**Hand-over note: bench vise for repair shops**

I visited a customer who fits out maintenance and repair shops. They want a heavy bench vise for filing, sawing, chipping and fitting. Their present ones can't be turned to the work and can't hold tapered pieces. Plan for 2,000 a year.

**The work**
- Jaws at least 100 mm wide, opening to at least 130 mm, with at least 75 mm of free depth below the jaw tops.
- A 200 N pull on the handle must give at least 7 kN at the jaws. The grip must stay when the hand lets go.
- No more than 30 turns for 100 mm of travel.
- Tapered work up to 15 degrees, either way. Afterwards the jaws go back to parallel without measuring.
- The vise turns all the way round on the bench and locks at any angle by hand, without tools. Locked, it must not turn while someone tightens it with 200 N.

**Abuse**
- People lean on the handle. 400 N must do no damage. Beyond that, something cheap to replace should give way before a main part breaks.
- Filings, chips, oil and some damp, indoors.
- The moving jaw must come out for cleaning without tools. Worn gripping faces are changed at the bench with a common key.

**The bench**
- It is already drilled for three 5/8 inch bolts on a 240 mm circle: one to the left of the centre, one to the right and one behind. The bench's front edge is 110 mm from the centre.
- Jaw tops no more than 290 mm above the bench, for elbow height.
- Closed, no more than 520 mm long, so that it turns without fouling the next station.
- No more than 38 kg, for two people to lift.

**The maker** has a general machine shop with welding, presswork and painting, and the usual suppliers of castings, forgings, mouldings, bar, sheet, heat treatment, plating and standard parts.

The designer's answer:

## What the hand does to the vise

The handle slides through the screw's head, so its far ball can stand 218 mm from the screw's axis. 200 N there gives 43.6 N·m.

I size the jaws for 10 kN. The middle of the gripping faces is 110 mm above the screw, so the moving jaw is tipped by 10 kN × 110 mm = 1,100 N·m. That moment shapes the slide, the body and the nut. At 400 N every load doubles.

Tightening also pushes the vise round on the bench: 200 N sideways at the handle, 408 mm from the swivel axis at full opening, is 82 N·m.

## Choices weighed

| Question | Chosen | Alternative | Why it loses |
|---|---|---|---|
| Guiding the moving jaw | One rectangular slide, hollow below, in a tunnel | Two 30 mm round bars beside the screw | 10 kN × 110 mm / 5,300 mm³ = 208 MPa, and double that under abuse, asks for high-strength steel, and filings fall on the open thread |
| Thread | Single-start 7/8-6 Acme | Two-start, 8.5 mm lead | Its 7.7° lead exceeds the 5.9° friction angle of a well-greased thread (friction 0.10), so only the washer's friction would keep the grip; 200 N would give 7.0 kN at the jaws, with no margin |
| Tapered work | The whole rear jaw swivels | Loose tilting plate before a fixed jaw | At 15° a 100 mm plate's ends move 13 mm; with its own thickness it takes about 25 mm of opening, and it gets lost |
| Locking the base | One bolt whose head rides in a ring groove | Clamping the centre bolt | It would be tightened from under the bench |

## A slide that fills its tunnel at every opening

The tunnel is 55 × 79 mm and the slide has 0.2 mm of play. Under load the slide bears down on a ledge in front of the body and up on the roof at the rear, about 175 mm apart. The slide reaches 297 mm behind the gripping face. At 150 mm opening it still projects 2 mm from the tunnel's rear, so this span holds at every opening.

The slide's side walls are 8.9 mm thick and its top 14.3 mm. Its second moment of area is about 1.15 million mm⁴. 1,100 N·m therefore puts about 30 MPa of tension in the top and 47 MPa of compression in the lower edges. Cast iron suits that.

## Force that stays on

The screw force is torque over the thread's and thrust washer's arms. At friction 0.15 this is 43.6 N·m / (10 mm × tan 12.7° + 0.15 × 15 mm) = 9.7 kN. With 0.10 at the washer it is 11.6 kN. Slide friction takes its share: 9.7 / (1 + 2 × 0.15 × 110/175) = 8.2 kN at the jaws.

The screw's 17.3 mm relief has 235 mm² and carries 11.6 kN at 49 MPa. The lead angle is 3.9°, below the friction angle. The washer sees 11.6 kN / 471 mm² = 25 MPa while it slides, so it is hardened steel, greased.

The nut sits in a dovetail in the tunnel's floor. The screw pulls it forward until a heel bears on the body's rear. Its 129 mm foot resists the tipping.

## Two swivels, two ways of holding

**Rear jaw.** It swivels about the middle of its gripping face. A round boss of 55 mm radius bears in a hollow seat on the body and takes the thrust; a lip below hooks under the body against tipping. A taper pin 106 mm behind the pivot only keeps the jaw square. To reset, close the empty jaws and tap the pin home. Turned crosswise the jaw would lift off, so an M10 stop screw 84 mm behind the pivot reaches down through its tail into a slot in the body and lets it turn 22° each way. There the slot's round end meets the screw aslant, and its push passes 73 mm from the pivot. Steeper work, gripped at the jaw's end, can press on the screw with 10 kN × 57 mm / 73 mm = 7.8 kN, or 150 MPa of shear in its 52 mm² root, and with twice that at 400 N. Filings in the slot are brushed out with the jaw turned.

**Base.** The centre bolt seats on its shoulder and leaves 0.2 mm of play, so it never clamps. The lock bolt stands 72 mm from the axis. 100 N at 110 mm on its handle gives about 11 N·m / 2.7 mm = 4 kN. Foot and 45° groove flanks then resist (4 + 5.7) kN × 0.15 × 72 mm = 104 N·m. With oil on them, at friction 0.10, only 70 N·m is left, less than the 82 needed. So a second lock bolt or a longer lock handle has to be worked out before release.

## Pieces and how 2,000 a year are made

| Piece | Material | Process | What it asks of the shape |
|---|---|---|---|
| Base | Cast iron | Sand cast with ring core; faced, bored, drilled | Groove usable as cored; holes for fixture screws |
| Body | Ductile iron | Sand cast with tunnel core; foot, jaw seat and stop slot milled, tunnel broached | A straight way right through |
| Swivel jaw | Cast iron | Sand cast, milled | Bearing, lip and seat concentric, cut in one set-up |
| Front jaw | Cast iron | Sand cast with channel core, milled | Channel open below; stock on the sliding faces |
| Facings (2) | Tool steel O1 | Sawn, milled, hardened, ground | Groove and holes cut soft |
| Main screw | C45 | Forged with its head, turned, threaded | Thread run-out; journal larger than the thread |
| Main nut | Ductile iron | Sand cast, milled, threaded | A bore open at both ends |
| Handle | S235, yield no more than 300 MPa | Turned bar, ends peened | Tenons |
| Handle balls (2), lock nut | 11SMnPb30 | Turned from bar | Stock diameters |
| Collar, taper pin, centre bolt, lock bolt | C45 | Turned from bar; bolts then milled | Chamfers; a relief at the centre bolt's shoulder |
| Lock handle | S355 | Cut rod, ends upset | Second knob formed in the nut |

Bought: four M6 × 16 cap screws for the facings, the 25 × 35 × 2 thrust washer, the M8 × 8 collar screw, the rear jaw's M10 × 25 stop screw, a printed warning label, which isn't drawn, and a 10 × 40 spring pin that stops the nut from backing out. The base, body and both jaws are painted; sliding faces stay bright.

## Order of assembly

1. Feed the lock bolt into the base from below, lower the body over it, and fit the centre bolt from below.
2. Run on the lock nut with its handle.
3. Push the main nut in from the rear and drive the stop pin.
4. Set the swivel jaw on crosswise, turn it in, ream the pin hole through both pieces, and drop in the pin. Wind the stop screw into the tail, with thread-locking compound, until it lies 1 mm below the top. Screw on the jaw's facing.
5. Enter the front jaw, with its facing, in the tunnel. Place washer and collar, and wind in the screw.
6. Set the collar on a 0.1 mm feeler. Pass the handle through and peen on the balls. Stick the warning label on the body's side.

## Check against the brief

| Target | Verdict |
|---|---|
| Jaw width 100, opening 130, depth 75 mm | Met: 114, 150 with the nut fully engaged, and 88 mm |
| 7 kN from 200 N | Met by calculation: 8.2 kN at the higher friction |
| Grip stays | Met: 3.9° lead, below the greased thread's 5.9° friction angle |
| 30 turns per 100 mm | Met: 23.6 |
| 15° taper, back to parallel | Met for gaps from 15 mm, with 20° each way at 20 mm; thinner work gets less, and the buyer must say whether it occurs. The pin resets it |
| Turns all round, locks by hand, holds while tightened | Dry, 104 against 82 N·m, to be tested; oiled, not met at 70 N·m until the lock is strengthened |
| 400 N without damage | Handle at 189 MPa of its 235; castings and stop screw to be tested |
| Replaceable part gives first | Not met: the ledge isn't yet shown to outlast the bar, see below |
| Filings and damp | To be tested: the slide covers the thread, but bright faces need oil |
| Moving jaw out without tools | Met: wound on to about 207 mm it leaves the nut |
| Faces changed with a common key | Met: hexagon key |
| Bench bolts and edge | Met: 17.5 mm holes on 240 mm; base radius 106.5 mm |
| Jaw tops 290, length 520 mm | Met: 261 and 470 mm |
| 38 kg | Estimated 34 kg; to be weighed |
| 2,000 a year | Processes chosen for it; not costed |

## Weak spots I accept, after two that I don't

- The handle starts to bend at about 500 N, but in plain cast iron the body's ledge may crack from an estimated 600 N, before the bar has bent far. A round bar folds only at about 1.7 × 500 N = 850 N, or 850 × 300/235 = 1,090 N if its steel yields at 300 MPa instead of the least 235. So the bar's steel is bought to that upper limit, with a certificate for each batch, and the body is ductile iron, which costs more. That alone doesn't meet the need: before release the ledge must be worked out, and the whole vise tested, to outlast such a bar. The model's ledge isn't yet sized for it.
- Nothing stops the front jaw at full opening. Whoever winds on must hold it. A hard stop for the slide would let 400 N on the handle bend the nut's spring pin, so instead a line across the slide's top comes out from under the rear jaw, when that stands square, at 150 mm opening. The label on the body warns to hold the jaw beyond it. A jaw dropped on a foot remains an open hazard: the buyer is to be asked whether line and label are enough. If not, the slide needs a catch that the hand releases, and the nut a stronger stop than the spring pin.
- Work narrower than about 50 mm won't turn the rear jaw; it is first set by hand.
- The groove is left as cored, so the lock may need a further half turn at some angles.
- With the screw's head over the bench, the handle can't make full turns: centred, it reaches 139.5 mm and the axis is 133 mm up. The user slides it through and works in part turns.
- On reversing, the handle turns about 43° idle.

design.py (build123d, millimetres) builds the pieces and their assembly, and ends with product, the parts list, where each made piece names the folder of its shop programs. Its other words: bodies: what moves as one, the first standing still; joins: how the copies of a body hold; joints: a tree, each at 0 in the pose drawn; after: joints that move first; holds_by: the pair that keeps a setting, or hand, or load; stops: copies that meet at the end of a range; loops: pins that close a linkage; couples: gears, screws, belts and cables; order: each copy with the way it comes from, and how far; show: about six seconds of the product at work; stands: false if it is held, hung or bolted down; mounted: what a wall, door or bench holds; comes_out: pulls right out; edge: stands at a table's edge; yearly: how many are made in a year; spec: the ratings, loads, sizes and flows of such a product; turn: leaves its place by turning; lead: screwed in along its way.

FILE: design.py
"""Machinist's bench vise, 4-1/2 inch, with swivel base and swivel rear jaw."""
import math
from functools import cache

from build123d import *


AXIS_H = 133  # the screw's axis above the bench; heights on body, jaws and nut count from it
DRAFT, STOCK, PLAY = 1.5, 2.5, 0.2
END_PLAY = 0.1  # of the nut at its stop pin, and of the screw, whose collar is set on a feeler

# Base
BASE_R, BASE_H, BASE_TURN = 106.5, 46, -7
LUG_AT, LUG_R, LUG_H, LUG_HOLE = 120, 27, 22, 17.5  # holes for 5/8 inch bench bolts
LUG_SEAT_D = 34  # clears the blend, so that a 5/8 inch SAE washer lies flat
LUG_ANGLES = (90, 180, 270)  # none at the bench's edge
RING_R, RING_NECK, RING_W, RING_FLOOR, RING_LIP = 72, 15, 29, 22, 38  # dovetail ring groove, left as cored
HUB_R, HUB_BORE, HUB_RECESS, HUB_SEAT = 32, 25, 42, 14
HOLLOW_R, HOLLOW_H, POCKET_R, WINDOW_ANGLE = 92, 11, 26, 32
DRAIN_AT, DRAIN_D, DRAIN_COUNT = 41, 7, 6  # drain the pocket, and take the fixture's screws

# Body: x counts from the swivel axis
FOOT_R, FOOT_Z, FOOT_RIM, FOOT_CROWN = 92, BASE_H - AXIS_H, -69, -61
BODY_REAR, BODY_STEP, BODY_FRONT, REAR_HALF, FRONT_HALF = -31, 19, 86, 42, 47
SEAT_Z, TAIL_SEAT_Z, LEDGE_TIP, LEDGE_RAMP, RIB_IN, RIB_OUT = 68, 62, 159, 25, 29, 38
SLIDE_W, SLIDE_H = 55, 79
FLOOR_Z = -SLIDE_H / 2
DOVETAIL_NECK, DOVETAIL_H, DOVETAIL_ANGLE, DOVETAIL_R, FORK_X = 22, 13, 60, 2, 137
DOVETAIL_Z = FLOOR_Z - DOVETAIL_H
HEEL_X, HEEL_Z, HEEL_L, HEEL_R, PAD_Z, PAD_SPAN, PAD_H = -29, -59, 20, 3, -51, 32, 20  # the nut's heel and its thrust face
LOCK_SEAT_Z, LOCK_SEAT_D, LOCK_HOLE = -70, 28, 13.5

# Jaws: x counts from the gripping face. The rear jaw swivels about the middle of its face.
PIVOT_X, GAP, OPENING = 114, 20, 150
JAW_W, JAW_Z, FACING_H, FACING_T, TONGUE_H, TONGUE_T = 114, 110, 35, 19, 14, 6
JAW_TOP, JAW_LOW, CAST_FACE = JAW_Z + FACING_H / 2, JAW_Z - FACING_H / 2, FACING_T - TONGUE_T - STOCK
GROOVE_W, GROOVE_T, TOOTH_PITCH, TOOTH_DEPTH = TONGUE_H + PLAY, TONGUE_T + 0.5, 4, 0.7
TOOTH_COUNT = (JAW_W + FACING_H) // TOOTH_PITCH
FACING_EDGE = 1  # chamfer round the teeth
FIXING_Y, FIXING_L, FIXING_DEPTH = (-38, 38), 16, 15  # M6 cap screws of the facings
FIXING_HOLE, FIXING_RECESS, FIXING_SEAT = 6.6, 11, 7.5
BEARING_R, LIP_R, TAIL_R, LIP_LOW, REBATE_LOW, REBATE_TOP = 55, 61.5, 125, 40.5, 39, 54
REBATE_R = LIP_R + 1
TAIL_END, TAIL_TOP, FLAT_END, JAW_FRONT = -145, 88, -88, -26
PIN_X, PIN_D = -106, 16
PIN_L, PIN_TAPER, PIN_DRILL = 35, 3, 12  # plain taper pin, 3 degrees a side
PIN_NECK_L, PIN_HEAD_D, PIN_HEAD_H, PIN_HEAD_R = 6, 24, 11, 5  # the head by which it is pulled
TAPER_L = (PIN_D - PIN_DRILL) / 2 / math.tan(math.radians(PIN_TAPER))
STOP_SCREW_X, STOP_SCREW_D, STOP_SCREW_L, STOP_SCREW_Z = -84, 10, 25, TAIL_TOP - 1  # keeps the rear jaw from turning crosswise
STOP_SLOT_X, STOP_SLOT_W, STOP_SLOT_SPAN = -81, 18, 58  # lets the jaw turn 22 degrees each way
STOP_SLOT_Z = STOP_SCREW_Z - STOP_SCREW_L - 1
LINE_X, LINE_W, LINE_DEPTH = JAW_FRONT - OPENING, 2, 0.8  # comes out from under the rear jaw at full opening
SLIDE_END, SLIDE_START = -297, -14
CHANNEL_W, CHANNEL_TOP, ROOM_X, ROOM_HALF, WALL_X, WALL_TOP, WALL_CUT = 37, 25, 33, 26, 58, 21, 16
NOSE_X, NOSE_RECESS = 86, 48
# Horn of the front jaw: throat (x, z), back (x, z), half width, crown of the back, radius of its corners
HORN = [((21, -44), (99, -44), 35, 15, 5), ((22, -25), (104, -25), 35, 18, 6), ((24, -6), (108, -4), 35, 20, 7),
        ((25, 12), (110, 17), 35, 21, 8), ((26, 32), (98, 38), 35, 12, 14), ((28, 50), (86, 58), 35, 5, 19),
        ((29, 67), (77, 82), 35, 4, 21), ((28, 83), (60, 104), 37, 4, 18), ((25, 95), (43, 118), 45, 3, 10),
        ((21, 100), (28, 125), 54, 3, 7)]

# Main screw: z counts from the flange's thrust face
FLANGE_D, NECK_D, NECK_R, HEAD_D, HEAD_AT = 46, 43, 28, 58, 56
THREAD_D, THREAD_ROOT, PITCH, THREAD_TIP, THREAD_ANGLE = 22.2, 17.5, 25.4 / 6, 1.6, 29  # 7/8-6 Acme, right hand
SCREW_L, THREAD_L, RELIEF_D, RELIEF_L, JOURNAL_D, JOURNAL_L = 309, 214, 17.3, 9, 24, 52
WASHER_BORE, WASHER_D, WASHER_T = 25, 35, 2  # DIN 988 support washer, hardened and ground, greased at assembly
COLLAR_D, COLLAR_L, COLLAR_EDGE, SET_THREAD, SET_L = 38, 20, 1.5, 8, 8
WAIST_D, WAIST_L = COLLAR_D - 2 * SET_L, 12  # the set screw's seat in the journal, long enough to take up wear
COLLAR_AT = WALL_X - END_PLAY - COLLAR_L / 2 - NOSE_X - WASHER_T
SCREW_X = PIVOT_X + GAP + NOSE_X + WASHER_T

# Handle
BAR_D, BAR_HOLE, BALL_D, BALL_SPAN, HANDLE_LEAN, HANDLE_OUT = 16, 16.5, 24, 255, 21, 69
TENON_D, PEEN_D = 10, 13
BALL_SEAT, PEEN_AT = math.sqrt(BALL_D**2 - BAR_D**2) / 2, math.sqrt(BALL_D**2 - PEEN_D**2) / 2

# Main nut
NUT_BORE, NUT_ROOT, NUT_MOUTH, NUT_W, NUT_X, NUT_L, NUT_TOE = 18, 22.7, 24, 33, 44, 56, 16
WEB_Z, SOLE_Z = -15, DOVETAIL_Z + HEEL_R
EASE, EASE_L = 0.2, 12  # the nut's flanks stand clear of the dovetail's open end
NUT_PHASE = NUT_X - (NUT_X - SCREW_X + SCREW_L - PITCH * (0.5 + HANDLE_LEAN / 360)) % PITCH
STOP_PIN_D, STOP_PIN_L, STOP_PIN_Z = 10, 40, -81  # driven to the floor of a blind hole, and drawn by its upper half
STOP_PIN_X = HEEL_X - HEEL_L - STOP_PIN_D / 2 - END_PLAY

# Centre bolt and swivel lock
CENTRE_THREAD, CENTRE_PITCH, CENTRE_THREAD_L, CENTRE_TAP_L, CENTRE_RELIEF = 16, 2, 25, 29, 4
CENTRE_HEAD_D, CENTRE_HEAD_H, SLOT, SHOULDER_L = 38, 11, 5, BASE_H - HUB_SEAT + PLAY
LOCK_THREAD, LOCK_PITCH, LOCK_BOLT_L, LOCK_THREAD_L = 12, 1.75, 43, 30
WEDGE_D, WEDGE_W, WEDGE_H, WEDGE_TOP = 32, 26, 12, RING_LIP - 1
LOCK_NUT_D, LOCK_NUT_H, LOCK_NUT_R, LOCK_TAP_L, LOCK_BAR_Z, LOCK_BAR_HOLE = 26, 56, 5, 28, 44, 11.5
LOCK_BAR_D, LOCK_BAR_L, KNOB_D, KNOB_L, LOCK_ANGLE = 11, 142, 15, 9, 132
LOCK_OUT = LOCK_BAR_L / 2 - KNOB_L - LOCK_NUT_D / 2

UP = (Align.CENTER, Align.CENTER, Align.MIN)
DOWN = (Align.CENTER, Align.CENTER, Align.MAX)


def shaft(bore):
    """Radius of what runs in a bore: the play comes off the shaft."""
    return bore / 2 - 0.05


def box(x0, x1, half, z0, z1):
    """A block that lies evenly about the middle plane."""
    return Solid.make_box(x1 - x0, 2 * half, z1 - z0, Plane((x0, -half, z0)))


def rounded(outline):
    """A face through corners (u, v), or (u, v, radius) where they are rounded."""
    with BuildSketch() as face:
        Polygon(*[corner[:2] for corner in outline], align=None)
        for u, v, radius in [corner for corner in outline if len(corner) == 3]:
            fillet(face.vertices().sort_by_distance((u, v))[0], radius)
    return face.sketch


def mirrored(side):
    """The same, from the corners on one side of the u axis."""
    return rounded([*side, *[(u, -v, *radius) for u, v, *radius in side[::-1] if v]])


def turned(outline):
    """An outline of (radius, z), revolved about z."""
    with BuildPart() as part:
        with BuildSketch(Plane.XZ):
            add(rounded(outline))
        revolve(axis=Axis.Z)
    return part.part


def drafted(outline, half, edge=0, angle=DRAFT):
    """A side outline of (x, z), drawn with draft to both sides of the parting plane."""
    with BuildPart() as part:
        with BuildSketch(Plane.XZ):
            add(rounded(outline))
        extrude(amount=half)
        draft(part.faces().sort_by(Axis.Y)[1:-1], Plane.XZ, angle)
        if edge:
            fillet(part.faces().sort_by(Axis.Y)[0].edges(), edge)
        mirror(about=Plane.XZ)
    return part.part


def blended(first, second, radius):
    """Two shapes that lie evenly about the parting plane, joined with a fillet."""
    halves = [split(shape, Plane.XZ, mode=Mode.PRIVATE) for shape in (first, second)]
    with BuildPart() as part:
        add(halves)
        fillet([edge for edge in new_edges(*halves, combined=part.part) if edge.center().Y < -0.1], radius)
        mirror(about=Plane.XZ)
    return part.part


def acme_grooves(root_d, crest_d, start, length):
    """The thread's groove along z, a turn apiece; it crosses +x at z = start."""
    root, mouth = root_d / 2, crest_d / 2 + math.copysign(0.3, crest_d - root_d)
    wide = THREAD_TIP / 2 + abs(mouth - root) * math.tan(math.radians(THREAD_ANGLE / 2))
    with BuildPart() as turn:
        with BuildLine():
            path = Helix(PITCH, PITCH, root)
        with BuildSketch(Plane.XZ):
            add(mirrored([(root, THREAD_TIP / 2), (mouth, wide)]))
        sweep(path=path, is_frenet=True)
    return [Pos(0, 0, start + k * PITCH) * turn.part for k in range(-1, int(length / PITCH) + 2)]


def dovetail(inset):
    """Corners (y, z) of the dovetail slot, smaller by inset."""
    neck = DOVETAIL_NECK / 2 - inset
    toe = neck + (DOVETAIL_H - inset) / math.tan(math.radians(DOVETAIL_ANGLE))
    return [(-neck, FLOOR_Z), (-toe, DOVETAIL_Z + inset, DOVETAIL_R), (toe, DOVETAIL_Z + inset, DOVETAIL_R), (neck, FLOOR_Z)]


def tunnel():
    """Corners (y, z) of the broached way for slide and nut."""
    half, roof = SLIDE_W / 2, FLOOR_Z + SLIDE_H
    return [(half, FLOOR_Z), (half, roof), (-half, roof), (-half, FLOOR_Z), *dovetail(0)]


def ring_section(*steps):
    """Corners (radius, z) of the ring groove, or of the wedge that rides in it, from (width, z)."""
    return [(RING_R + way * width / 2, *rest) for way in (1, -1) for width, *rest in steps[::way]]


def flank_z(width):
    """Height at which the groove's 45 degree flanks are so far apart."""
    return RING_LIP - (width - RING_NECK) / 2


def pin_radius(depth):
    """Of the taper, so far under the top of the tail."""
    return PIN_D / 2 - depth * math.tan(math.radians(PIN_TAPER))


def pin_hole():
    """One taper through swivel jaw and body, open to the tunnel so that chips fall through."""
    low = -FLOOR_Z - 5 - TAIL_TOP
    return Pos(PIN_X, 0, TAIL_TOP) * turned([(0, low), (PIN_DRILL / 2, low), (PIN_DRILL / 2, -TAPER_L), (PIN_D / 2, 0), (0, 0)])


def facing_seat(way):
    """What is cut from a jaw for its facing: a rebate on each side of the tongue, a flush top, and two tapped holes. way: +1 if the jaw lies toward +x."""
    crest = way * (FACING_T - TONGUE_T)
    with BuildPart() as part:
        add(box(*sorted((0, way * FACING_T)), JAW_W, JAW_LOW - 2, JAW_TOP + 2))
        add(box(-JAW_W, JAW_W, JAW_W, JAW_TOP, JAW_TOP + STOCK))
        add(box(*sorted((crest, way * JAW_W)), JAW_W, JAW_Z - TONGUE_H / 2, JAW_Z + TONGUE_H / 2), mode=Mode.SUBTRACT)
        with Locations(*[Plane((crest, y, JAW_Z), z_dir=(way, 0, 0)) for y in FIXING_Y]):
            Cylinder(3, FIXING_DEPTH, align=UP)
            Cylinder(2.5, FIXING_DEPTH + 3, align=UP)
    return part.part


@cache
def base_casting():
    with BuildPart() as lug:
        with BuildSketch(Plane.XY.offset(-STOCK)):
            with BuildLine():
                end = CenterArc((LUG_AT, 0), LUG_R, 0, 68)
                flank = TangentArc(end @ 1, (88, 51), tangent=end % 1)
                Polyline(flank @ 1, (70, 45), (70, 0))
                mirror(about=Plane.XZ)
            make_face()
        extrude(amount=LUG_H + STOCK, taper=8)
        fillet(lug.edges().group_by(Axis.Z)[-1].filter_by(GeomType.CIRCLE), 4)
    with BuildPart() as part:
        with BuildSketch(Plane.XZ):
            with BuildLine():
                bell = Spline((BASE_R, -STOCK), (104, 18), (99, 38), (FOOT_R - 0.5, BASE_H + STOCK))
                Polyline(bell @ 1, (0, BASE_H + STOCK), (0, -STOCK), bell @ 0)
            make_face()
        revolve(axis=Axis.Z)
        with Locations(*[Rot(0, 0, angle) for angle in LUG_ANGLES]):
            add(lug.part)
        fillet(part.edges(Select.NEW).filter_by(GeomType.BSPLINE), 8)
        add(turned([(POCKET_R, 60), (POCKET_R + 2, 24, 4), (47, 24, 4), (49, 60)]), mode=Mode.SUBTRACT)  # lightening pocket
    return part.part


def base_core():
    """The ring groove, the hollow underside, and the window between them by which the lock bolt enters."""
    with BuildPart() as part:
        add(turned(ring_section((RING_W, RING_FLOOR, 2.5), (RING_W, flank_z(RING_W)), (RING_NECK, RING_LIP), (RING_NECK, BASE_H + 15))))
        add(turned([(HUB_R, -20), (HOLLOW_R + 2, -20), (HOLLOW_R, HOLLOW_H, 4), (HUB_R + 2, HOLLOW_H, 4)]))
        with BuildSketch(Plane.XZ.rotated((0, 0, -WINDOW_ANGLE / 2))):
            add(rounded(ring_section((RING_W, HOLLOW_H - 2), (RING_W, RING_FLOOR + 5))))
        revolve(axis=Axis.Z, revolution_arc=WINDOW_ANGLE)
    return part.part


def make_base():
    with BuildPart() as part:
        add(base_casting())
        add(base_core(), mode=Mode.SUBTRACT)
        Cylinder(2 * BASE_R, BASE_H, align=UP, mode=Mode.INTERSECT)
        Cylinder(HUB_BORE / 2, BASE_H, align=UP, mode=Mode.SUBTRACT)
        Cylinder(HUB_RECESS / 2, HUB_SEAT, align=UP, mode=Mode.SUBTRACT)
        with PolarLocations(DRAIN_AT, DRAIN_COUNT):
            Hole(DRAIN_D / 2)
        with Locations(*[Rot(0, 0, angle) * Pos(LUG_AT, 0) for angle in LUG_ANGLES]):
            Hole(LUG_HOLE / 2)
            with Locations((0, 0, LUG_H)):
                Cylinder(LUG_SEAT_D / 2, BASE_H, align=UP, mode=Mode.SUBTRACT)
    return part.part


@cache
def body_casting():
    low, top = FOOT_Z + 4, SEAT_Z + 2 * STOCK
    with BuildPart() as part:
        add(turned([(0, FOOT_Z - 2 * STOCK), (FOOT_R, FOOT_Z - 2 * STOCK), (FOOT_R, FOOT_RIM, 4), (0, FOOT_CROWN)]))
        with BuildSketch(Plane.XY.offset(low)):
            add(mirrored([(BODY_REAR, 0, 200), (BODY_REAR + 1, REAR_HALF, 3), (BODY_STEP - 3, REAR_HALF, 5), (BODY_STEP, FRONT_HALF, 3),
                          (60, FRONT_HALF, 20), (73, FRONT_HALF - 8, 3)]))
        extrude(amount=top - low)
        fillet(part.edges(Select.NEW), 4)
        # Front of the tower, with the bead that stiffens the tunnel's mouth
        add(drafted([(40, low), (77, low), (77, -63, 6), (101, -43, 15), (BODY_FRONT, -24, 10), (BODY_FRONT, top + 4), (40, top + 4)], FRONT_HALF, 1.5))
        # Ledge under the slide; its tip falls away, leads the slide in and takes no load
        add(drafted([(70, low), (BODY_FRONT, low), (LEDGE_TIP, -46), (LEDGE_TIP, FLOOR_Z - 2), (LEDGE_TIP - LEDGE_RAMP, FLOOR_Z + STOCK),
                     (70, FLOOR_Z + STOCK)], SLIDE_W / 2 - 0.5))
        # Ribs behind the tower
        add(drafted([(0, low), (0, -14), (-36, -14, 8), (-47, -56, 32), (-78, -70), (-78, low)], RIB_OUT, 4))
    return part.part


def body_core():
    """The gap between the ribs, the tunnel with its stock, and the fork in the ledge's tip."""
    half, neck, (toe, floor, radius) = SLIDE_W / 2 - 2, DOVETAIL_NECK / 2 - 3, dovetail(2)[2]
    with BuildPart() as part:
        add(box(-120, BODY_REAR, RIB_IN, FOOT_CROWN - 2, -FLOOR_Z))
        fillet(part.edges().group_by(Axis.Z)[0], 2)
        with BuildSketch(Plane.ZY.offset(5 - BODY_REAR)):
            add(mirrored([(floor, toe, radius), (FLOOR_Z + 2, neck), (FLOOR_Z + 2, half, 2), (-FLOOR_Z - 2, half, 2)]))
        extrude(amount=BODY_REAR - LEDGE_TIP - 35)
        add(box(FORK_X, LEDGE_TIP + 30, 16, -60, 0))
    return part.part


def make_body():
    with BuildPart() as part:
        add(body_casting())
        add(body_core(), mode=Mode.SUBTRACT)
        add(box(-200, 200, 200, FOOT_Z, SEAT_Z), mode=Mode.INTERSECT)
        with BuildSketch(Plane.YZ):
            add(rounded(tunnel()))
        extrude(amount=LEDGE_TIP + 1, both=True, mode=Mode.SUBTRACT)
        # Seat of the swivel jaw: hollow bearing, rebate for its lip, step for its tail, hole for its pin
        with Locations((PIVOT_X, 0, REBATE_LOW)):
            Cylinder(BEARING_R, SEAT_Z, align=UP, mode=Mode.SUBTRACT)
            Cylinder(REBATE_R, REBATE_TOP - REBATE_LOW, align=UP, mode=Mode.SUBTRACT)
        with BuildSketch(Plane.XY.offset(TAIL_SEAT_Z)):
            with Locations((PIVOT_X, 0)):
                Circle(2 * TAIL_R)
                Circle(TAIL_R, mode=Mode.SUBTRACT)
        extrude(amount=SEAT_Z, mode=Mode.SUBTRACT)
        add(Pos(PIVOT_X, 0) * pin_hole(), mode=Mode.SUBTRACT)
        # Slot for the swivel jaw's stop screw
        with BuildSketch(Plane.XY.offset(STOP_SLOT_Z)):
            with Locations((PIVOT_X + STOP_SLOT_X, 0)):
                SlotCenterToCenter(STOP_SLOT_SPAN, STOP_SLOT_W, rotation=90)
        extrude(amount=SEAT_Z, mode=Mode.SUBTRACT)
        # Thrust face for the nut's heel
        with BuildSketch(Plane.YZ.offset(HEEL_X)):
            with Locations((0, PAD_Z)):
                SlotCenterToCenter(PAD_SPAN, PAD_H)
        extrude(amount=-5, mode=Mode.SUBTRACT)
        # Holes for centre bolt, stop pin and lock bolt
        with Locations((0, 0, FOOT_Z)):
            Cylinder(CENTRE_THREAD / 2, CENTRE_TAP_L, align=UP, mode=Mode.SUBTRACT)
            Cylinder((CENTRE_THREAD - CENTRE_PITCH) / 2, FLOOR_Z - FOOT_Z, align=UP, mode=Mode.SUBTRACT)
        with Locations((STOP_PIN_X, 0, STOP_PIN_Z)):
            Cylinder(STOP_PIN_D / 2, STOP_PIN_L, align=UP, mode=Mode.SUBTRACT)
        with Locations((0, RING_R, LOCK_SEAT_Z)):
            Cylinder(LOCK_SEAT_D / 2, 10, align=UP, mode=Mode.SUBTRACT)
            Hole(LOCK_HOLE / 2)
    return part.part

@cache
def swivel_jaw_casting():
    tail, seat, lip = TAIL_SEAT_Z - 4, SEAT_Z - 4, -LIP_R - 4
    neck = drafted([(TAIL_END, tail), (10 - TAIL_R, tail), (18 - TAIL_R, seat), (lip, seat, 3), (lip, LIP_LOW - 5), (JAW_FRONT, LIP_LOW - 5),
                    (JAW_FRONT, 120), (-40, 120, 12), (-85, 86, 14), (FLAT_END - 9, TAIL_TOP + STOCK, 12), (TAIL_END, TAIL_TOP + STOCK, 7)], REAR_HALF, 5.5)
    head = drafted([(-CAST_FACE, JAW_LOW), (-CAST_FACE, 123), (-42, 123, 15), (-42, JAW_LOW, 14)], JAW_W / 2, angle=1.2)
    crown = drafted([(-CAST_FACE, JAW_Z), (-CAST_FACE, JAW_TOP + 1.5), (-22, JAW_TOP + 1.5, 20), (-32, 124.5), (-32, JAW_Z)], JAW_W / 2, angle=1.2)
    with BuildPart() as skirt:  # flares out to the body's wider front
        for z, half in ((seat - 2, FRONT_HALF), (SEAT_Z + 2, FRONT_HALF - 0.5), (SEAT_Z + 9, REAR_HALF + 1), (SEAT_Z + 17, REAR_HALF - 2)):
            with BuildSketch(Plane.XY.offset(z)):
                add(mirrored([(BODY_STEP - PIVOT_X - 9, half - 10), (BODY_STEP - PIVOT_X + 1, half, 6), (JAW_FRONT - 2, half, 3)]))
        loft()
        add(drafted([(TAIL_END, seat + 0.5), (0, seat + 0.5), (0, JAW_LOW), (TAIL_END, JAW_LOW)], FRONT_HALF + 1), mode=Mode.INTERSECT)
    with BuildPart() as part:
        add([blended(neck, head, 6), crown, skirt.part])
    return part.part


def make_swivel_jaw():
    """The bearing lies against the body and takes the thrust; the play is at the step, and the pin only keeps the jaw square."""
    step, lip = TAIL_R + PLAY, REBATE_TOP - PLAY
    with BuildPart() as part:
        add(swivel_jaw_casting())
        # Underside, about the pivot: tail, step, seat, bearing and lip
        add(turned([(0, 0), (2 * TAIL_R, 0), (2 * TAIL_R, TAIL_SEAT_Z), (step, TAIL_SEAT_Z), (step, SEAT_Z), (BEARING_R, SEAT_Z),
                    (BEARING_R, lip), (LIP_R, lip), (LIP_R, LIP_LOW), (0, LIP_LOW)]), mode=Mode.SUBTRACT)
        add(box(TAIL_END, FLAT_END, JAW_W, TAIL_TOP, JAW_TOP), mode=Mode.SUBTRACT)
        add(facing_seat(-1), mode=Mode.SUBTRACT)
        add(pin_hole(), mode=Mode.SUBTRACT)
        with Locations((STOP_SCREW_X, 0)):
            Hole(STOP_SCREW_D / 2)
    return part.part


def horn_section(throat, back, half, crown, corner):
    """A rounded section from throat to back, crowned at the parting plane."""
    start = Vector(throat[0], 0, throat[1])
    across = Vector(back[0], 0, back[1]) - start
    deep = across.length
    with BuildSketch(Plane(start, x_dir=across, z_dir=across.cross(Vector(0, 1, 0)))) as section:
        with BuildLine():
            inner = ThreePointArc((2, half), (0, 0), (2, -half))
            outer = ThreePointArc((deep - crown, -half), (deep, 0), (deep - crown, half))
            Line(inner @ 1, outer @ 0)
            Line(outer @ 1, inner @ 0)
        make_face()
        fillet(section.vertices().group_by(Axis.X)[-1], corner)
        fillet(section.vertices().group_by(Axis.X)[0], 3)
    return section.sketch

@cache
def front_jaw_casting():
    low, half = FLOOR_Z - 3, SLIDE_W / 2 - 0.5
    with BuildPart() as neck:  # sweeps up and out from the slide into the horn
        add(drafted([(SLIDE_START - 2, low), (40, low), (40, 75), (32, 75), (30, 39, 31), (SLIDE_START - 2, 39)], 40))
        with BuildSketch():
            add(mirrored([(SLIDE_START - 5, half), (21, half, 14), (29, 34), (40, 33)]))
        extrude(amount=80, both=True, mode=Mode.INTERSECT)
    with BuildPart() as part:
        loft([horn_section(*row) for row in HORN])
        # The nose is flat below the hood that covers the screw's flange.
        add(drafted([(88, -50), (120, -50), (120, 6), (93, 11, 3)], 40, angle=-3), mode=Mode.SUBTRACT)
        add(neck.part)
        # Slide and head
        add(drafted([(SLIDE_END, low), (SLIDE_START, low), (SLIDE_START, -low), (SLIDE_END, -low)], SLIDE_W / 2 + STOCK))
        add(drafted([(CAST_FACE, JAW_LOW - 0.5), (38, 99, 14), (41, 117.5), (25, JAW_TOP + 1.5, 30), (CAST_FACE, JAW_TOP + 1.5)], JAW_W / 2, angle=1.2))
    return part.part


def front_jaw_core():
    """The channel for screw and nut, and a wider room for the collar; both run out below."""
    with BuildPart() as room:
        add(box(ROOM_X, WALL_X - 2, ROOM_HALF, FLOOR_Z - 25, CHANNEL_TOP + 5))
        fillet(room.edges().filter_by_position(Axis.Z, FLOOR_Z, CHANNEL_TOP + 5), 4)
    with BuildPart() as part:
        add(box(SLIDE_END - 20, ROOM_X + 7, CHANNEL_W / 2, FLOOR_Z - 25, CHANNEL_TOP))
        fillet(part.edges().filter_by(Axis.X).group_by(Axis.Z)[-1], 14)
        add(room.part)
    return part.part


def make_front_jaw():
    with BuildPart() as part:
        add(front_jaw_casting())
        add(front_jaw_core(), mode=Mode.SUBTRACT)
        # Sole, sides and top of the slide
        add(box(SLIDE_END, 120, JAW_W, FLOOR_Z - 10, FLOOR_Z), mode=Mode.SUBTRACT)
        with BuildSketch(Plane.YZ.offset(SLIDE_START)):
            Rectangle(2 * SLIDE_W, 2 * SLIDE_H)
            with Locations((0, -PLAY / 2)):
                Rectangle(SLIDE_W - PLAY, SLIDE_H - PLAY, mode=Mode.SUBTRACT)
        extrude(amount=SLIDE_END - SLIDE_START, mode=Mode.SUBTRACT)
        # Line that shows the full opening
        add(box(LINE_X, LINE_X + LINE_W, SLIDE_W, -FLOOR_Z - PLAY - LINE_DEPTH, -FLOOR_Z), mode=Mode.SUBTRACT)
        add(facing_seat(1), mode=Mode.SUBTRACT)
        # Front wall: face for the collar, recess for washer and flange, bore for the journal
        with BuildSketch(Plane.XY.offset(FLOOR_Z)):
            with Locations((WALL_X - WALL_CUT / 2, 0)):
                SlotCenterToCenter(COLLAR_D - 2 * COLLAR_EDGE, WALL_CUT, rotation=90)
        extrude(amount=WALL_TOP - FLOOR_Z, mode=Mode.SUBTRACT)
        with Locations(Plane.YZ.offset(NOSE_X)):
            Cylinder(NOSE_RECESS / 2, 30, align=UP, mode=Mode.SUBTRACT)
            Cylinder(JOURNAL_D / 2, 30, align=DOWN, mode=Mode.SUBTRACT)
    return part.part


def make_facing():
    """Length along x, teeth upward at z = 0."""
    with BuildPart() as serration:
        with BuildSketch(Plane.YZ):
            Polygon((0, -TOOTH_DEPTH), (TOOTH_DEPTH + 0.2, 0.2), (-TOOTH_DEPTH - 0.2, 0.2), align=None)
        extrude(amount=FACING_H, both=True)
    hole, recess = FIXING_HOLE / 2, FIXING_RECESS / 2
    with BuildPart() as part:
        Box(JAW_W, FACING_H, FACING_T, align=DOWN)
        chamfer(part.edges().group_by(Axis.Z)[-1], FACING_EDGE)
        with BuildSketch(Plane.YZ):
            with Locations((0, -FACING_T)):
                RectangleRounded(GROOVE_W, 2 * GROOVE_T, 0.5)
        extrude(amount=JAW_W, both=True, mode=Mode.SUBTRACT)
        with Locations(*[(x, 0) for x in FIXING_Y]):
            add(turned([(0, 0), (recess, 0), (recess, -FIXING_SEAT, 0.5), (hole, -FIXING_SEAT), (hole, -FACING_T), (0, -FACING_T)]), mode=Mode.SUBTRACT)
        for angle in (45, -45):
            with GridLocations(TOOTH_PITCH, 0, TOOTH_COUNT, 1):
                add(serration.part, rotation=(0, 0, angle), mode=Mode.SUBTRACT)
    return part.part


def screw_neck():
    """The hollow between flange and ball, as (radius, z): the flange's edge, the arc's centre, and where it runs into the ball."""
    out, span = NECK_D / 2 + NECK_R, HEAD_D / 2 + NECK_R
    back, share = math.sqrt(span**2 - out**2), HEAD_D / 2 / span
    edge = HEAD_AT - back - math.sqrt(NECK_R**2 - (out - FLANGE_D / 2) ** 2)
    return (FLANGE_D / 2, edge), (out, HEAD_AT - back), (out * share, HEAD_AT - back * share)


def make_main_screw():
    r, relief, journal, end = THREAD_D / 2, RELIEF_D / 2, shaft(JOURNAL_D), THREAD_L - SCREW_L
    waist, rear, front = WAIST_D / 2, COLLAR_AT - WAIST_L / 2, COLLAR_AT + WAIST_L / 2
    with BuildPart() as rod:
        add(turned([(0, -SCREW_L), (relief, -SCREW_L), (r, r - relief - SCREW_L), (r, end), (0, end)]))
        add(acme_grooves(THREAD_ROOT, THREAD_D, -SCREW_L, THREAD_L), mode=Mode.SUBTRACT)
    with BuildPart() as part:
        with BuildSketch(Plane.XZ):
            with BuildLine():
                neck = RadiusArc(*screw_neck()[::2], NECK_R)
                ball = ThreePointArc(neck @ 1, (HEAD_D / 2, HEAD_AT), (0, HEAD_AT + HEAD_D / 2))
                Polyline(ball @ 1, (0, end), (relief, end), (relief, end + RELIEF_L), (r, end + RELIEF_L), (r, -JOURNAL_L - 2),
                         (journal, -JOURNAL_L), (journal, rear), (waist, rear), (waist, front), (journal, front), (journal, 0), (FLANGE_D / 2, 0), neck @ 0)
            make_face()
        revolve(axis=Axis.Z)
        with Locations(Plane((0, 0, HEAD_AT), z_dir=(1, 0, 0))):
            Hole(BAR_HOLE / 2)
        add(rod.part)
    return part.part


@cache
def nut_casting():
    rear, front, low = HEEL_X - HEEL_L - 2, NUT_X + NUT_L + 2, SOLE_Z - 2
    with BuildPart() as part:
        add(drafted([(rear, HEEL_Z), (HEEL_X + 2, HEEL_Z), (HEEL_X + 2, low, 2), (front, low), (front, 20), (NUT_X, 20), (NUT_X, WEB_Z, 2.5), (rear, WEB_Z)], 20))
        with BuildSketch(Plane.YZ):
            Circle(NUT_W / 2)
            Rectangle(NUT_W, 70, align=(Align.CENTER, Align.MAX))
        extrude(amount=front, both=True, mode=Mode.INTERSECT)
    return part.part


def make_main_nut():
    """A long dovetail foot against tipping, with a heel that bears on the rear of the body and a deep web between heel and barrel."""
    front = NUT_X + NUT_L
    with BuildPart() as part:
        add(nut_casting())
        with BuildSketch(Plane.XZ):
            add(rounded([(HEEL_X - HEEL_L, -70), (HEEL_X, -70), (HEEL_X, SOLE_Z, HEEL_R), (front, SOLE_Z), (front, 30), (HEEL_X - HEEL_L, 30)]))
        extrude(amount=NUT_W, both=True, mode=Mode.INTERSECT)
        for play, end in ((PLAY / 2, front), (EASE, HEEL_X + EASE_L)):
            neck = DOVETAIL_NECK / 2 - play
            toe_z = FLOOR_Z - (NUT_TOE - neck) * math.tan(math.radians(DOVETAIL_ANGLE))
            with BuildSketch(Plane.YZ.offset(end)):
                Polygon((neck, FLOOR_Z), (NUT_TOE, toe_z), (NUT_TOE, -70), (NUT_W, -70), (NUT_W, FLOOR_Z), align=None)
                mirror(about=Plane.YZ)
            extrude(amount=HEEL_X - HEEL_L - end, mode=Mode.SUBTRACT)
        with Locations(Plane.YZ.offset(front)):
            Hole(NUT_BORE / 2)
        add([Rot(0, 90, 0) * turn for turn in acme_grooves(NUT_ROOT, NUT_BORE, NUT_PHASE, NUT_L + PITCH)], mode=Mode.SUBTRACT)
        with Locations(Plane.YZ.offset(front), Plane.ZY.offset(-NUT_X)):
            Cone(0, NUT_MOUTH / 2, NUT_MOUTH / 2, align=DOWN, mode=Mode.SUBTRACT)
    return part.part


def make_collar():
    with BuildPart() as part:
        Cylinder(COLLAR_D / 2, COLLAR_L)
        Hole(JOURNAL_D / 2)
        chamfer(part.edges().filter_by(GeomType.CIRCLE).group_by(SortBy.RADIUS)[-1], COLLAR_EDGE)
        with Locations(Plane.YZ):
            Cylinder(SET_THREAD / 2, COLLAR_D, align=UP, mode=Mode.SUBTRACT)
    return part.part


def make_handle():
    """A bar with a tenon at each end, peened into the ball's countersink and dressed flush."""
    at, tenon = BALL_SPAN / 2, shaft(TENON_D)
    with BuildPart() as part:
        with BuildSketch(Plane.XZ):
            with BuildLine():
                stem = Polyline((0, 0), (BAR_D / 2, 0), (BAR_D / 2, at - BALL_SEAT), (tenon, at - BALL_SEAT),
                                (tenon, at + PEEN_AT - PEEN_D / 2 + tenon), (PEEN_D / 2, at + PEEN_AT))
                dome = RadiusArc(stem @ 1, (0, at + BALL_D / 2), -BALL_D / 2)
                Line(dome @ 1, (0, 0))
            make_face()
            mirror(about=Plane.XZ)
        revolve(axis=Axis.Z)
    return part.part


def make_handle_ball():
    with BuildPart() as part:
        Sphere(BALL_D / 2)
        add(box(-BALL_D, BALL_D, BALL_D, -BALL_SEAT, PEEN_AT), mode=Mode.INTERSECT)
        with Locations((0, 0, PEEN_AT)):
            CounterSinkHole(TENON_D / 2, PEEN_D / 2, counter_sink_angle=90)
    return part.part


def make_taper_pin():
    """Dropped in and tapped home, pulled out by its head; z = 0 is the top of the tail."""
    head, top = PIN_HEAD_D / 2, PIN_NECK_L + PIN_HEAD_H
    with BuildPart() as part:
        add(turned([(0, -PIN_L), (pin_radius(PIN_L) - 1, -PIN_L), (pin_radius(PIN_L - 1), 1 - PIN_L), (pin_radius(-PIN_NECK_L), PIN_NECK_L),
                    (head - 1, PIN_NECK_L), (head, PIN_NECK_L + 1), (head, top, PIN_HEAD_R), (0, top)]))
    return part.part


def make_centre_bolt():
    """Its shoulder seats on the body and leaves the base free; z = 0 is under the head."""
    head, r, root = CENTRE_HEAD_D / 2, CENTRE_THREAD / 2, CENTRE_THREAD / 2 - 1.5
    relief, tip = SHOULDER_L + CENTRE_RELIEF, SHOULDER_L + CENTRE_THREAD_L
    with BuildPart() as part:
        add(turned([(0, -CENTRE_HEAD_H), (head - 1, -CENTRE_HEAD_H), (head, 1 - CENTRE_HEAD_H), (head, 0), (shaft(HUB_BORE), 0), (shaft(HUB_BORE), SHOULDER_L),
                    (root, SHOULDER_L), (root, relief), (r, relief), (r, tip - 1.5), (root, tip), (0, tip)]))
        add(box(-CENTRE_HEAD_D, CENTRE_HEAD_D, SLOT / 2, -CENTRE_HEAD_H, SLOT - CENTRE_HEAD_H), mode=Mode.SUBTRACT)
    return part.part


def make_lock_bolt():
    """A wedge head, curved to the ring groove; z = 0 is the top of the wedge."""
    r = LOCK_THREAD / 2
    with BuildPart() as part:
        Cylinder(WEDGE_D / 2, WEDGE_H, align=DOWN)
        with Locations((-RING_R, 0, -WEDGE_TOP)):
            add(turned(ring_section((WEDGE_W, 0), (WEDGE_W, flank_z(WEDGE_W)), (RING_NECK, RING_LIP))), mode=Mode.INTERSECT)
        add(turned([(0, 0), (r, 0), (r, LOCK_BOLT_L - 1.2), (r - 1.2, LOCK_BOLT_L), (0, LOCK_BOLT_L)]))
    return part.part


def make_lock_nut():
    with BuildPart() as part:
        Cylinder(LOCK_NUT_D / 2, LOCK_NUT_H, align=UP)
        fillet(part.edges().sort_by(Axis.Z)[-1], LOCK_NUT_R)
        chamfer(part.edges().sort_by(Axis.Z)[0], 1)
        Cylinder(LOCK_THREAD / 2, LOCK_TAP_L, align=UP, mode=Mode.SUBTRACT)
        Cylinder(5.1, LOCK_TAP_L + 5, align=UP, mode=Mode.SUBTRACT)
        with Locations(Plane((0, 0, LOCK_BAR_Z), z_dir=(1, 0, 0))):
            Hole(LOCK_BAR_HOLE / 2)
    return part.part


def make_lock_handle():
    """A rod whose ends are upset into knobs once it is in the nut."""
    end, r, knob = LOCK_BAR_L / 2, LOCK_BAR_D / 2, KNOB_D / 2
    with BuildPart() as part:
        with BuildSketch(Plane.XZ):
            add(mirrored([(r, end - KNOB_L), (knob, end - KNOB_L, 1.5), (knob, end, 6), (0, end)]))
        revolve(axis=Axis.Z)
    return part.part


def make_stop_pin():
    """ISO 8752, as it sits in its hole: free, it is 0.5 to 0.8 larger."""
    with BuildPart() as part:
        Cylinder(STOP_PIN_D / 2, STOP_PIN_L, align=UP)
        chamfer(part.edges().filter_by(GeomType.CIRCLE), 0.8)
        Hole(STOP_PIN_D / 2 - 2)
        add(box(0, STOP_PIN_D, 0.3, 0, STOP_PIN_L), mode=Mode.SUBTRACT)
    return part.part


def make_thrust_washer():
    with BuildPart() as part:
        Cylinder(WASHER_D / 2, WASHER_T, align=UP)
        Hole(WASHER_BORE / 2)
    return part.part


def make_collar_screw():
    """ISO 4026 M8."""
    r = SET_THREAD / 2
    with BuildPart() as part:
        add(turned([(0, -SET_L), (r - 0.6, -SET_L), (r, 0.6 - SET_L), (r, 0), (0, 0)]))
        with BuildSketch():
            RegularPolygon(2, 6, major_radius=False)
        extrude(amount=-3, mode=Mode.SUBTRACT)
    return part.part


def make_stop_screw():
    """ISO 4026 M10."""
    r = STOP_SCREW_D / 2
    with BuildPart() as part:
        add(turned([(0, -STOP_SCREW_L), (r - 0.8, -STOP_SCREW_L), (r, 0.8 - STOP_SCREW_L), (r, 0), (0, 0)]))
        with BuildSketch():
            RegularPolygon(2.5, 6, major_radius=False)
        extrude(amount=-4, mode=Mode.SUBTRACT)
    return part.part


def make_facing_screw():
    """ISO 4762 M6."""
    with BuildPart() as part:
        add(turned([(0, -FIXING_L), (2.4, -FIXING_L), (3, 0.6 - FIXING_L), (3, 0), (5, 0), (5, 5.4), (4.5, 6), (0, 6)]))
        with BuildSketch(Plane.XY.offset(6)):
            RegularPolygon(2.5, 6, major_radius=False)
        extrude(amount=-3.3, mode=Mode.SUBTRACT)
    return part.part

if __name__ == "__main__":
    axis = Pos(0, 0, AXIS_H)
    rear, front = axis * Pos(PIVOT_X, 0), axis * Pos(PIVOT_X + GAP, 0)
    faces = [jaw * Plane.YZ.location * Pos(0, JAW_Z) for jaw in (rear, front * Rot(0, 0, 180))]
    screw = axis * Pos(SCREW_X, 0) * Rot(0, 90, 0) * Rot(0, 0, -HANDLE_LEAN)
    handle = screw * Pos(-HANDLE_OUT, 0, HEAD_AT) * Rot(0, -90, 0)
    lock = axis * Pos(0, RING_R, LOCK_SEAT_Z) * Rot(0, 0, LOCK_ANGLE)
    facing, facing_screw, ball = make_facing(), make_facing_screw(), make_handle_ball()
    assembly = Compound(children=[
        Rot(0, 0, BASE_TURN) * make_base(),  # Base-1
        axis * make_body(),  # Body-1
        rear * make_swivel_jaw(),  # Swivel jaw-1
        rear * Pos(PIN_X, 0, TAIL_TOP) * make_taper_pin(),  # Taper pin-1
        rear * Pos(STOP_SCREW_X, 0, STOP_SCREW_Z) * make_stop_screw(),  # Stop screw-1
        front * make_front_jaw(),  # Front jaw-1
        *[face * facing for face in faces],  # Facing
        *[face * Pos(y, 0, -FIXING_SEAT) * facing_screw for face in faces for y in FIXING_Y],  # Facing screw
        screw * make_main_screw(),  # Main screw-1
        screw * Pos(0, 0, -WASHER_T) * make_thrust_washer(),  # Thrust washer-1
        screw * Pos(0, 0, COLLAR_AT) * make_collar(),  # Collar-1
        screw * Pos(COLLAR_D / 2, 0, COLLAR_AT) * Rot(0, 90, 0) * make_collar_screw(),  # Collar screw-1
        handle * make_handle(),  # Handle-1
        *[handle * Rot(turn, 0, 0) * Pos(0, 0, BALL_SPAN / 2) * ball for turn in (0, 180)],  # Handle ball
        axis * make_main_nut(),  # Main nut-1
        axis * Pos(STOP_PIN_X, 0, STOP_PIN_Z) * Rot(0, 0, 180) * make_stop_pin(),  # Stop pin-1
        Pos(0, 0, BASE_H - SHOULDER_L) * make_centre_bolt(),  # Centre bolt-1
        Pos(0, RING_R, WEDGE_TOP) * Rot(0, 0, 90) * make_lock_bolt(),  # Lock bolt-1
        lock * make_lock_nut(),  # Lock nut-1
        lock * Pos(LOCK_OUT, 0, LOCK_BAR_Z) * Rot(0, 90, 0) * make_lock_handle(),  # Lock handle-1
    ])

PAINT = "#a9623f paint"  # the slide and the other machined faces are masked and stay bright
LEAN = [0, math.sin(math.radians(HANDLE_LEAN)), math.cos(math.radians(HANDLE_LEAN))]
LOCK_WAY = [math.cos(math.radians(LOCK_ANGLE)), math.sin(math.radians(LOCK_ANGLE)), 0]
HANDLE_END = BALL_SPAN / 2 - math.sqrt(HEAD_D**2 - BAR_HOLE**2) / 2 - BALL_SEAT
TURN = 360 / PITCH  # degrees of the screw for a millimetre of the jaw
PIN_UP = PIN_L - (TAIL_TOP - SEAT_Z) + 1  # the pin's tip is clear of the body
LOCK_FREE = 180 - LOCK_ANGLE  # the lock handle lies along the slide
LOCK_SWING = 67  # until the knob meets the slide
JAW_SWING = math.degrees(math.asin(GAP / (JAW_W / 2)))


def made(name, material, finish, **more):
    return {name: {"folder": name.lower().replace(" ", "_"), "material": material, "finish": finish, **more}}


def thread(male, d, pitch, start, end):
    return {"male": male, "d": d, "pitch": pitch, "from": start, "to": end}


product = {
    "name": "Swivel-base bench vise",
    "yearly": 2000,
    "pieces": {
        **made("Base", "cast iron", PAINT),
        **made("Body", "ductile iron", PAINT, threads=[thread(False, CENTRE_THREAD, CENTRE_PITCH, [0, 0, FOOT_Z], [0, 0, FOOT_Z + CENTRE_TAP_L])]),
        **made("Swivel jaw", "cast iron", PAINT),
        **made("Front jaw", "cast iron", PAINT),
        **made("Facing", "tool steel O1", "steel"),
        **made("Main screw", "steel C45", "steel"),
        **made("Main nut", "ductile iron", "cast iron"),
        **made("Collar", "steel C45", "steel"),
        **made("Handle", "mild steel S235", "steel", set=True),  # soft, and bought with a yield of no more than 300 MPa, so that it folds early
        **made("Handle ball", "free-cutting steel 11SMnPb30", "steel"),
        **made("Taper pin", "steel C45", "blackened steel"),
        **made("Centre bolt", "steel C45", "steel",
               threads=[thread(True, CENTRE_THREAD, CENTRE_PITCH, [0, 0, SHOULDER_L + CENTRE_RELIEF], [0, 0, SHOULDER_L + CENTRE_THREAD_L])]),
        **made("Lock bolt", "steel C45", "steel", threads=[thread(True, LOCK_THREAD, LOCK_PITCH, [0, 0, LOCK_BOLT_L - LOCK_THREAD_L], [0, 0, LOCK_BOLT_L])]),
        **made("Lock nut", "free-cutting steel 11SMnPb30", "steel", threads=[thread(False, LOCK_THREAD, LOCK_PITCH, [0, 0, 0], [0, 0, LOCK_TAP_L])]),
        **made("Lock handle", "structural steel S355", "steel", set=True),
        "Facing screw": {"bought": f"ISO4762 M6x{FIXING_L}"},
        "Thrust washer": {"bought": f"hardened support washer DIN 988 S {WASHER_BORE} x {WASHER_D} x {WASHER_T}", "material": "spring steel", "finish": "steel"},
        "Collar screw": {"bought": f"ISO4026 M{SET_THREAD}x{SET_L}"},
        "Stop screw": {"bought": f"ISO4026 M{STOP_SCREW_D}x{STOP_SCREW_L}"},
        "Stop pin": {"bought": f"spring pin ISO 8752 {STOP_PIN_D} x {STOP_PIN_L}", "material": "spring steel", "finish": "blackened steel"},
    },
    "bodies": {
        "base": ["Base-1"],
        "body": ["Body-1", "Main nut-1", "Stop pin-1", "Centre bolt-1"],
        "lock bolt": ["Lock bolt-1"],
        "rear jaw": ["Swivel jaw-1", "Stop screw-1", "Facing-1", "Facing screw-1", "Facing screw-2"],
        "taper pin": ["Taper pin-1"],
        "front jaw": ["Front jaw-1", "Facing-2", "Facing screw-3", "Facing screw-4"],
        "screw": ["Main screw-1", "Thrust washer-1", "Collar-1", "Collar screw-1"],
        "handle": ["Handle-1", "Handle ball-1", "Handle ball-2"],
        "lock nut": ["Lock nut-1"],
        "lock handle": ["Lock handle-1"],
    },
    "joins": [["Stop pin-1", "Body-1", "press"], ["Handle-1", "Handle ball-1", "stake"], ["Handle-1", "Handle ball-2", "stake"]],

    "joints": [
        {"name": "swivel", "type": "hinge", "on": "base", "moves": "body", "at": [0, 0, BASE_H], "axis": [0, 0, 1],
         "after": {"lock": LOCK_FREE}, "holds_by": ["Lock bolt-1", "Base-1"]},
        # One swing of the lock handle; slid through its nut, it gives a further half turn (0.9 mm of lift) as often as needed
        {"name": "lock", "type": "hinge", "on": "body", "moves": "lock nut", "at": [0, RING_R, AXIS_H + LOCK_SEAT_Z], "axis": [0, 0, 1],
         "range": [0, LOCK_SWING]},
        {"name": "wedge", "type": "slide", "on": "body", "moves": "lock bolt", "at": [0, RING_R, WEDGE_TOP], "axis": [0, 0, 1],
         "range": [-LOCK_SWING * LOCK_PITCH / 360, 0]},
        {"name": "lock handle", "type": "slide", "on": "lock nut", "moves": "lock handle", "at": [0, RING_R, AXIS_H + LOCK_SEAT_Z + LOCK_BAR_Z], "axis": LOCK_WAY,
         "range": [-2 * LOCK_OUT, 0], "after": {"lock": LOCK_FREE}},
        # Jaw and screw end at the rated opening, with the nut fully engaged; no stop is there, and wound on they come out
        {"name": "jaw", "type": "slide", "on": "body", "moves": "front jaw", "at": [BODY_STEP, 0, AXIS_H], "axis": [1, 0, 0],
         "range": [-GAP, OPENING - GAP], "comes_out": True},
        {"name": "screw", "type": "screw", "on": "body", "moves": "screw", "at": [SCREW_X, 0, AXIS_H], "axis": [1, 0, 0],
         "range": [-GAP * TURN, (OPENING - GAP) * TURN], "pitch": PITCH, "comes_out": True},
        {"name": "handle", "type": "slide", "on": "screw", "moves": "handle", "at": [SCREW_X + HEAD_AT, 0, AXIS_H], "axis": LEAN,
         "range": [-HANDLE_END - HANDLE_OUT, HANDLE_END - HANDLE_OUT], "holds_by": "posed"},
        # The swing at the drawn gap; with the jaws further apart the rear jaw turns on to 22 degrees, where its stop screw meets the slot's end
        {"name": "rear jaw", "type": "hinge", "on": "body", "moves": "rear jaw", "at": [PIVOT_X, 0, AXIS_H + SEAT_Z], "axis": [0, 0, 1],
         "range": [-JAW_SWING, JAW_SWING], "after": {"pin": PIN_UP}, "holds_by": ["Taper pin-1", "Body-1"]},
        {"name": "pin", "type": "slide", "on": "rear jaw", "moves": "taper pin", "at": [PIVOT_X + PIN_X, 0, AXIS_H + TAIL_TOP], "axis": [0, 0, 1],
         "range": [0, PIN_L], "comes_out": True},
    ],
    "loops": [{"between": ["screw", "front jaw"], "at": [SCREW_X, 0, AXIS_H], "axis": [1, 0, 0]}],
    "couples": [{"follows": "wedge", "drive": "lock", "ratio": -LOCK_PITCH / 360, "between": ["Lock bolt-1", "Lock nut-1"]}],
    "stops": [
        {"joint": "jaw", "at": -GAP, "between": ["Facing-1", "Facing-2"]},
        {"joint": "handle", "at": HANDLE_END - HANDLE_OUT, "between": ["Handle ball-2", "Main screw-1"]},
        {"joint": "handle", "at": -HANDLE_END - HANDLE_OUT, "between": ["Handle ball-1", "Main screw-1"]},
        {"joint": "wedge", "at": 0, "between": ["Lock bolt-1", "Base-1"]},
        {"joint": "lock handle", "at": 0, "between": ["Lock handle-1", "Lock nut-1"]},
        {"joint": "lock handle", "at": -2 * LOCK_OUT, "between": ["Lock handle-1", "Lock nut-1"]},
        {"joint": "lock", "at": LOCK_SWING, "between": ["Lock handle-1", "Front jaw-1"]},
        *[{"joint": "rear jaw", "at": way * JAW_SWING, "between": ["Facing-1", "Facing-2"]} for way in (1, -1)],
        {"joint": "pin", "at": 0, "between": ["Taper pin-1", "Body-1"]},
    ],
    "order": [
        {"put": ["Base-1"]},
        {"put": ["Lock bolt-1"], "turn": {"at": [0, 0, 0], "axis": [0, 0, 1], "angle": BASE_TURN - 90}, "from": [0, 0, -1], "travel": 100},
        {"put": ["Body-1"], "from": [0, 0, 1], "travel": 50},
        {"put": ["Centre bolt-1"], "from": [0, 0, -1], "travel": 80},  # tightened on its shoulder, with thread-locking compound
        {"group": "lock", "steps": [{"put": ["Lock nut-1"]}, {"put": ["Lock handle-1"], "from": LOCK_WAY, "travel": 50}]},
        {"put": ["@lock"], "from": [0, 0, 1], "travel": 30},  # run on by half turns
        {"put": ["Main nut-1"], "from": [-1, 0, 0], "travel": 200},
        {"put": ["Stop pin-1"], "from": [0, 0, 1], "travel": 45},
        {"put": ["Swivel jaw-1"], "turn": {"at": [PIVOT_X, 0, 0], "axis": [0, 0, 1], "angle": 130}, "from": [0, 0, 1], "travel": 40},
        {"put": ["Taper pin-1"], "from": [0, 0, 1], "travel": 40},  # its hole is first taper-reamed in both, with the jaw clamped against its bearing
        {"put": ["Stop screw-1"], "from": [0, 0, 1], "travel": 40},  # with thread-locking compound
        {"put": ["Facing-1"], "from": [1, 0, 0], "travel": 20},
        {"put": ["Facing screw-1", "Facing screw-2"], "from": [1, 0, 0], "travel": 30},
        {"group": "slide", "steps": [
            {"put": ["Front jaw-1"]},
            {"put": ["Facing-2"], "from": [-1, 0, 0], "travel": 20},
            {"put": ["Facing screw-3", "Facing screw-4"], "from": [-1, 0, 0], "travel": 30}]},
        {"put": ["@slide"], "from": [1, 0, 0], "travel": 330},
        {"put": ["Thrust washer-1"], "from": [1, 0, 0], "travel": 30},
        {"put": ["Collar-1"], "from": [0, 0, -1], "travel": 60},
        {"put": ["Main screw-1"], "from": [1, 0, 0], "travel": SCREW_L + 20, "lead": PITCH, "at": [SCREW_X, 0, AXIS_H]},
        {"put": ["Collar screw-1"], "from": [-v for v in LEAN], "travel": 70},
        {"put": ["Handle-1"], "from": LEAN, "travel": 120},
        {"put": ["Handle ball-1"], "from": LEAN, "travel": 30},
        {"put": ["Handle ball-2"], "from": [-v for v in LEAN], "travel": 30},
    ],
    "show": [
        {"move": {"screw": 19 * 360}, "seconds": 2, "steady": True},
        {"move": {"lock": LOCK_FREE, "pin": PIN_UP}, "seconds": 0.5},
        {"move": {"swivel": -35, "rear jaw": 15}, "seconds": 1},
        {"move": {"swivel": 0, "rear jaw": 0}, "seconds": 0.8},
        {"move": {"lock": 0, "pin": 0}, "seconds": 0.4},
        {"move": {"screw": -GAP * TURN}, "seconds": 2, "steady": True},
    ],
    "spec": {"work": [{"drive": "screw", "by": "arm", "out": "jaw", "travel": 140, "newtons": 8000}],
             "loads": [{"joint": "screw", "newton_metres": 44},
                       {"on": "Swivel jaw-1", "newtons": 10000, "way": [-1, 0, 0], "at": [PIVOT_X - FACING_T, 0, AXIS_H + JAW_Z]},
                       {"on": "Front jaw-1", "newtons": 10000, "way": [1, 0, 0], "at": [PIVOT_X + GAP + FACING_T, 0, AXIS_H + JAW_Z]}],
             "mates": [["Base-1", f"PCD {2 * LUG_AT}"]]},
    "stands": False, "mounted": ["Base-1"], "edge": [1, 0, BASE_R + 5],
}
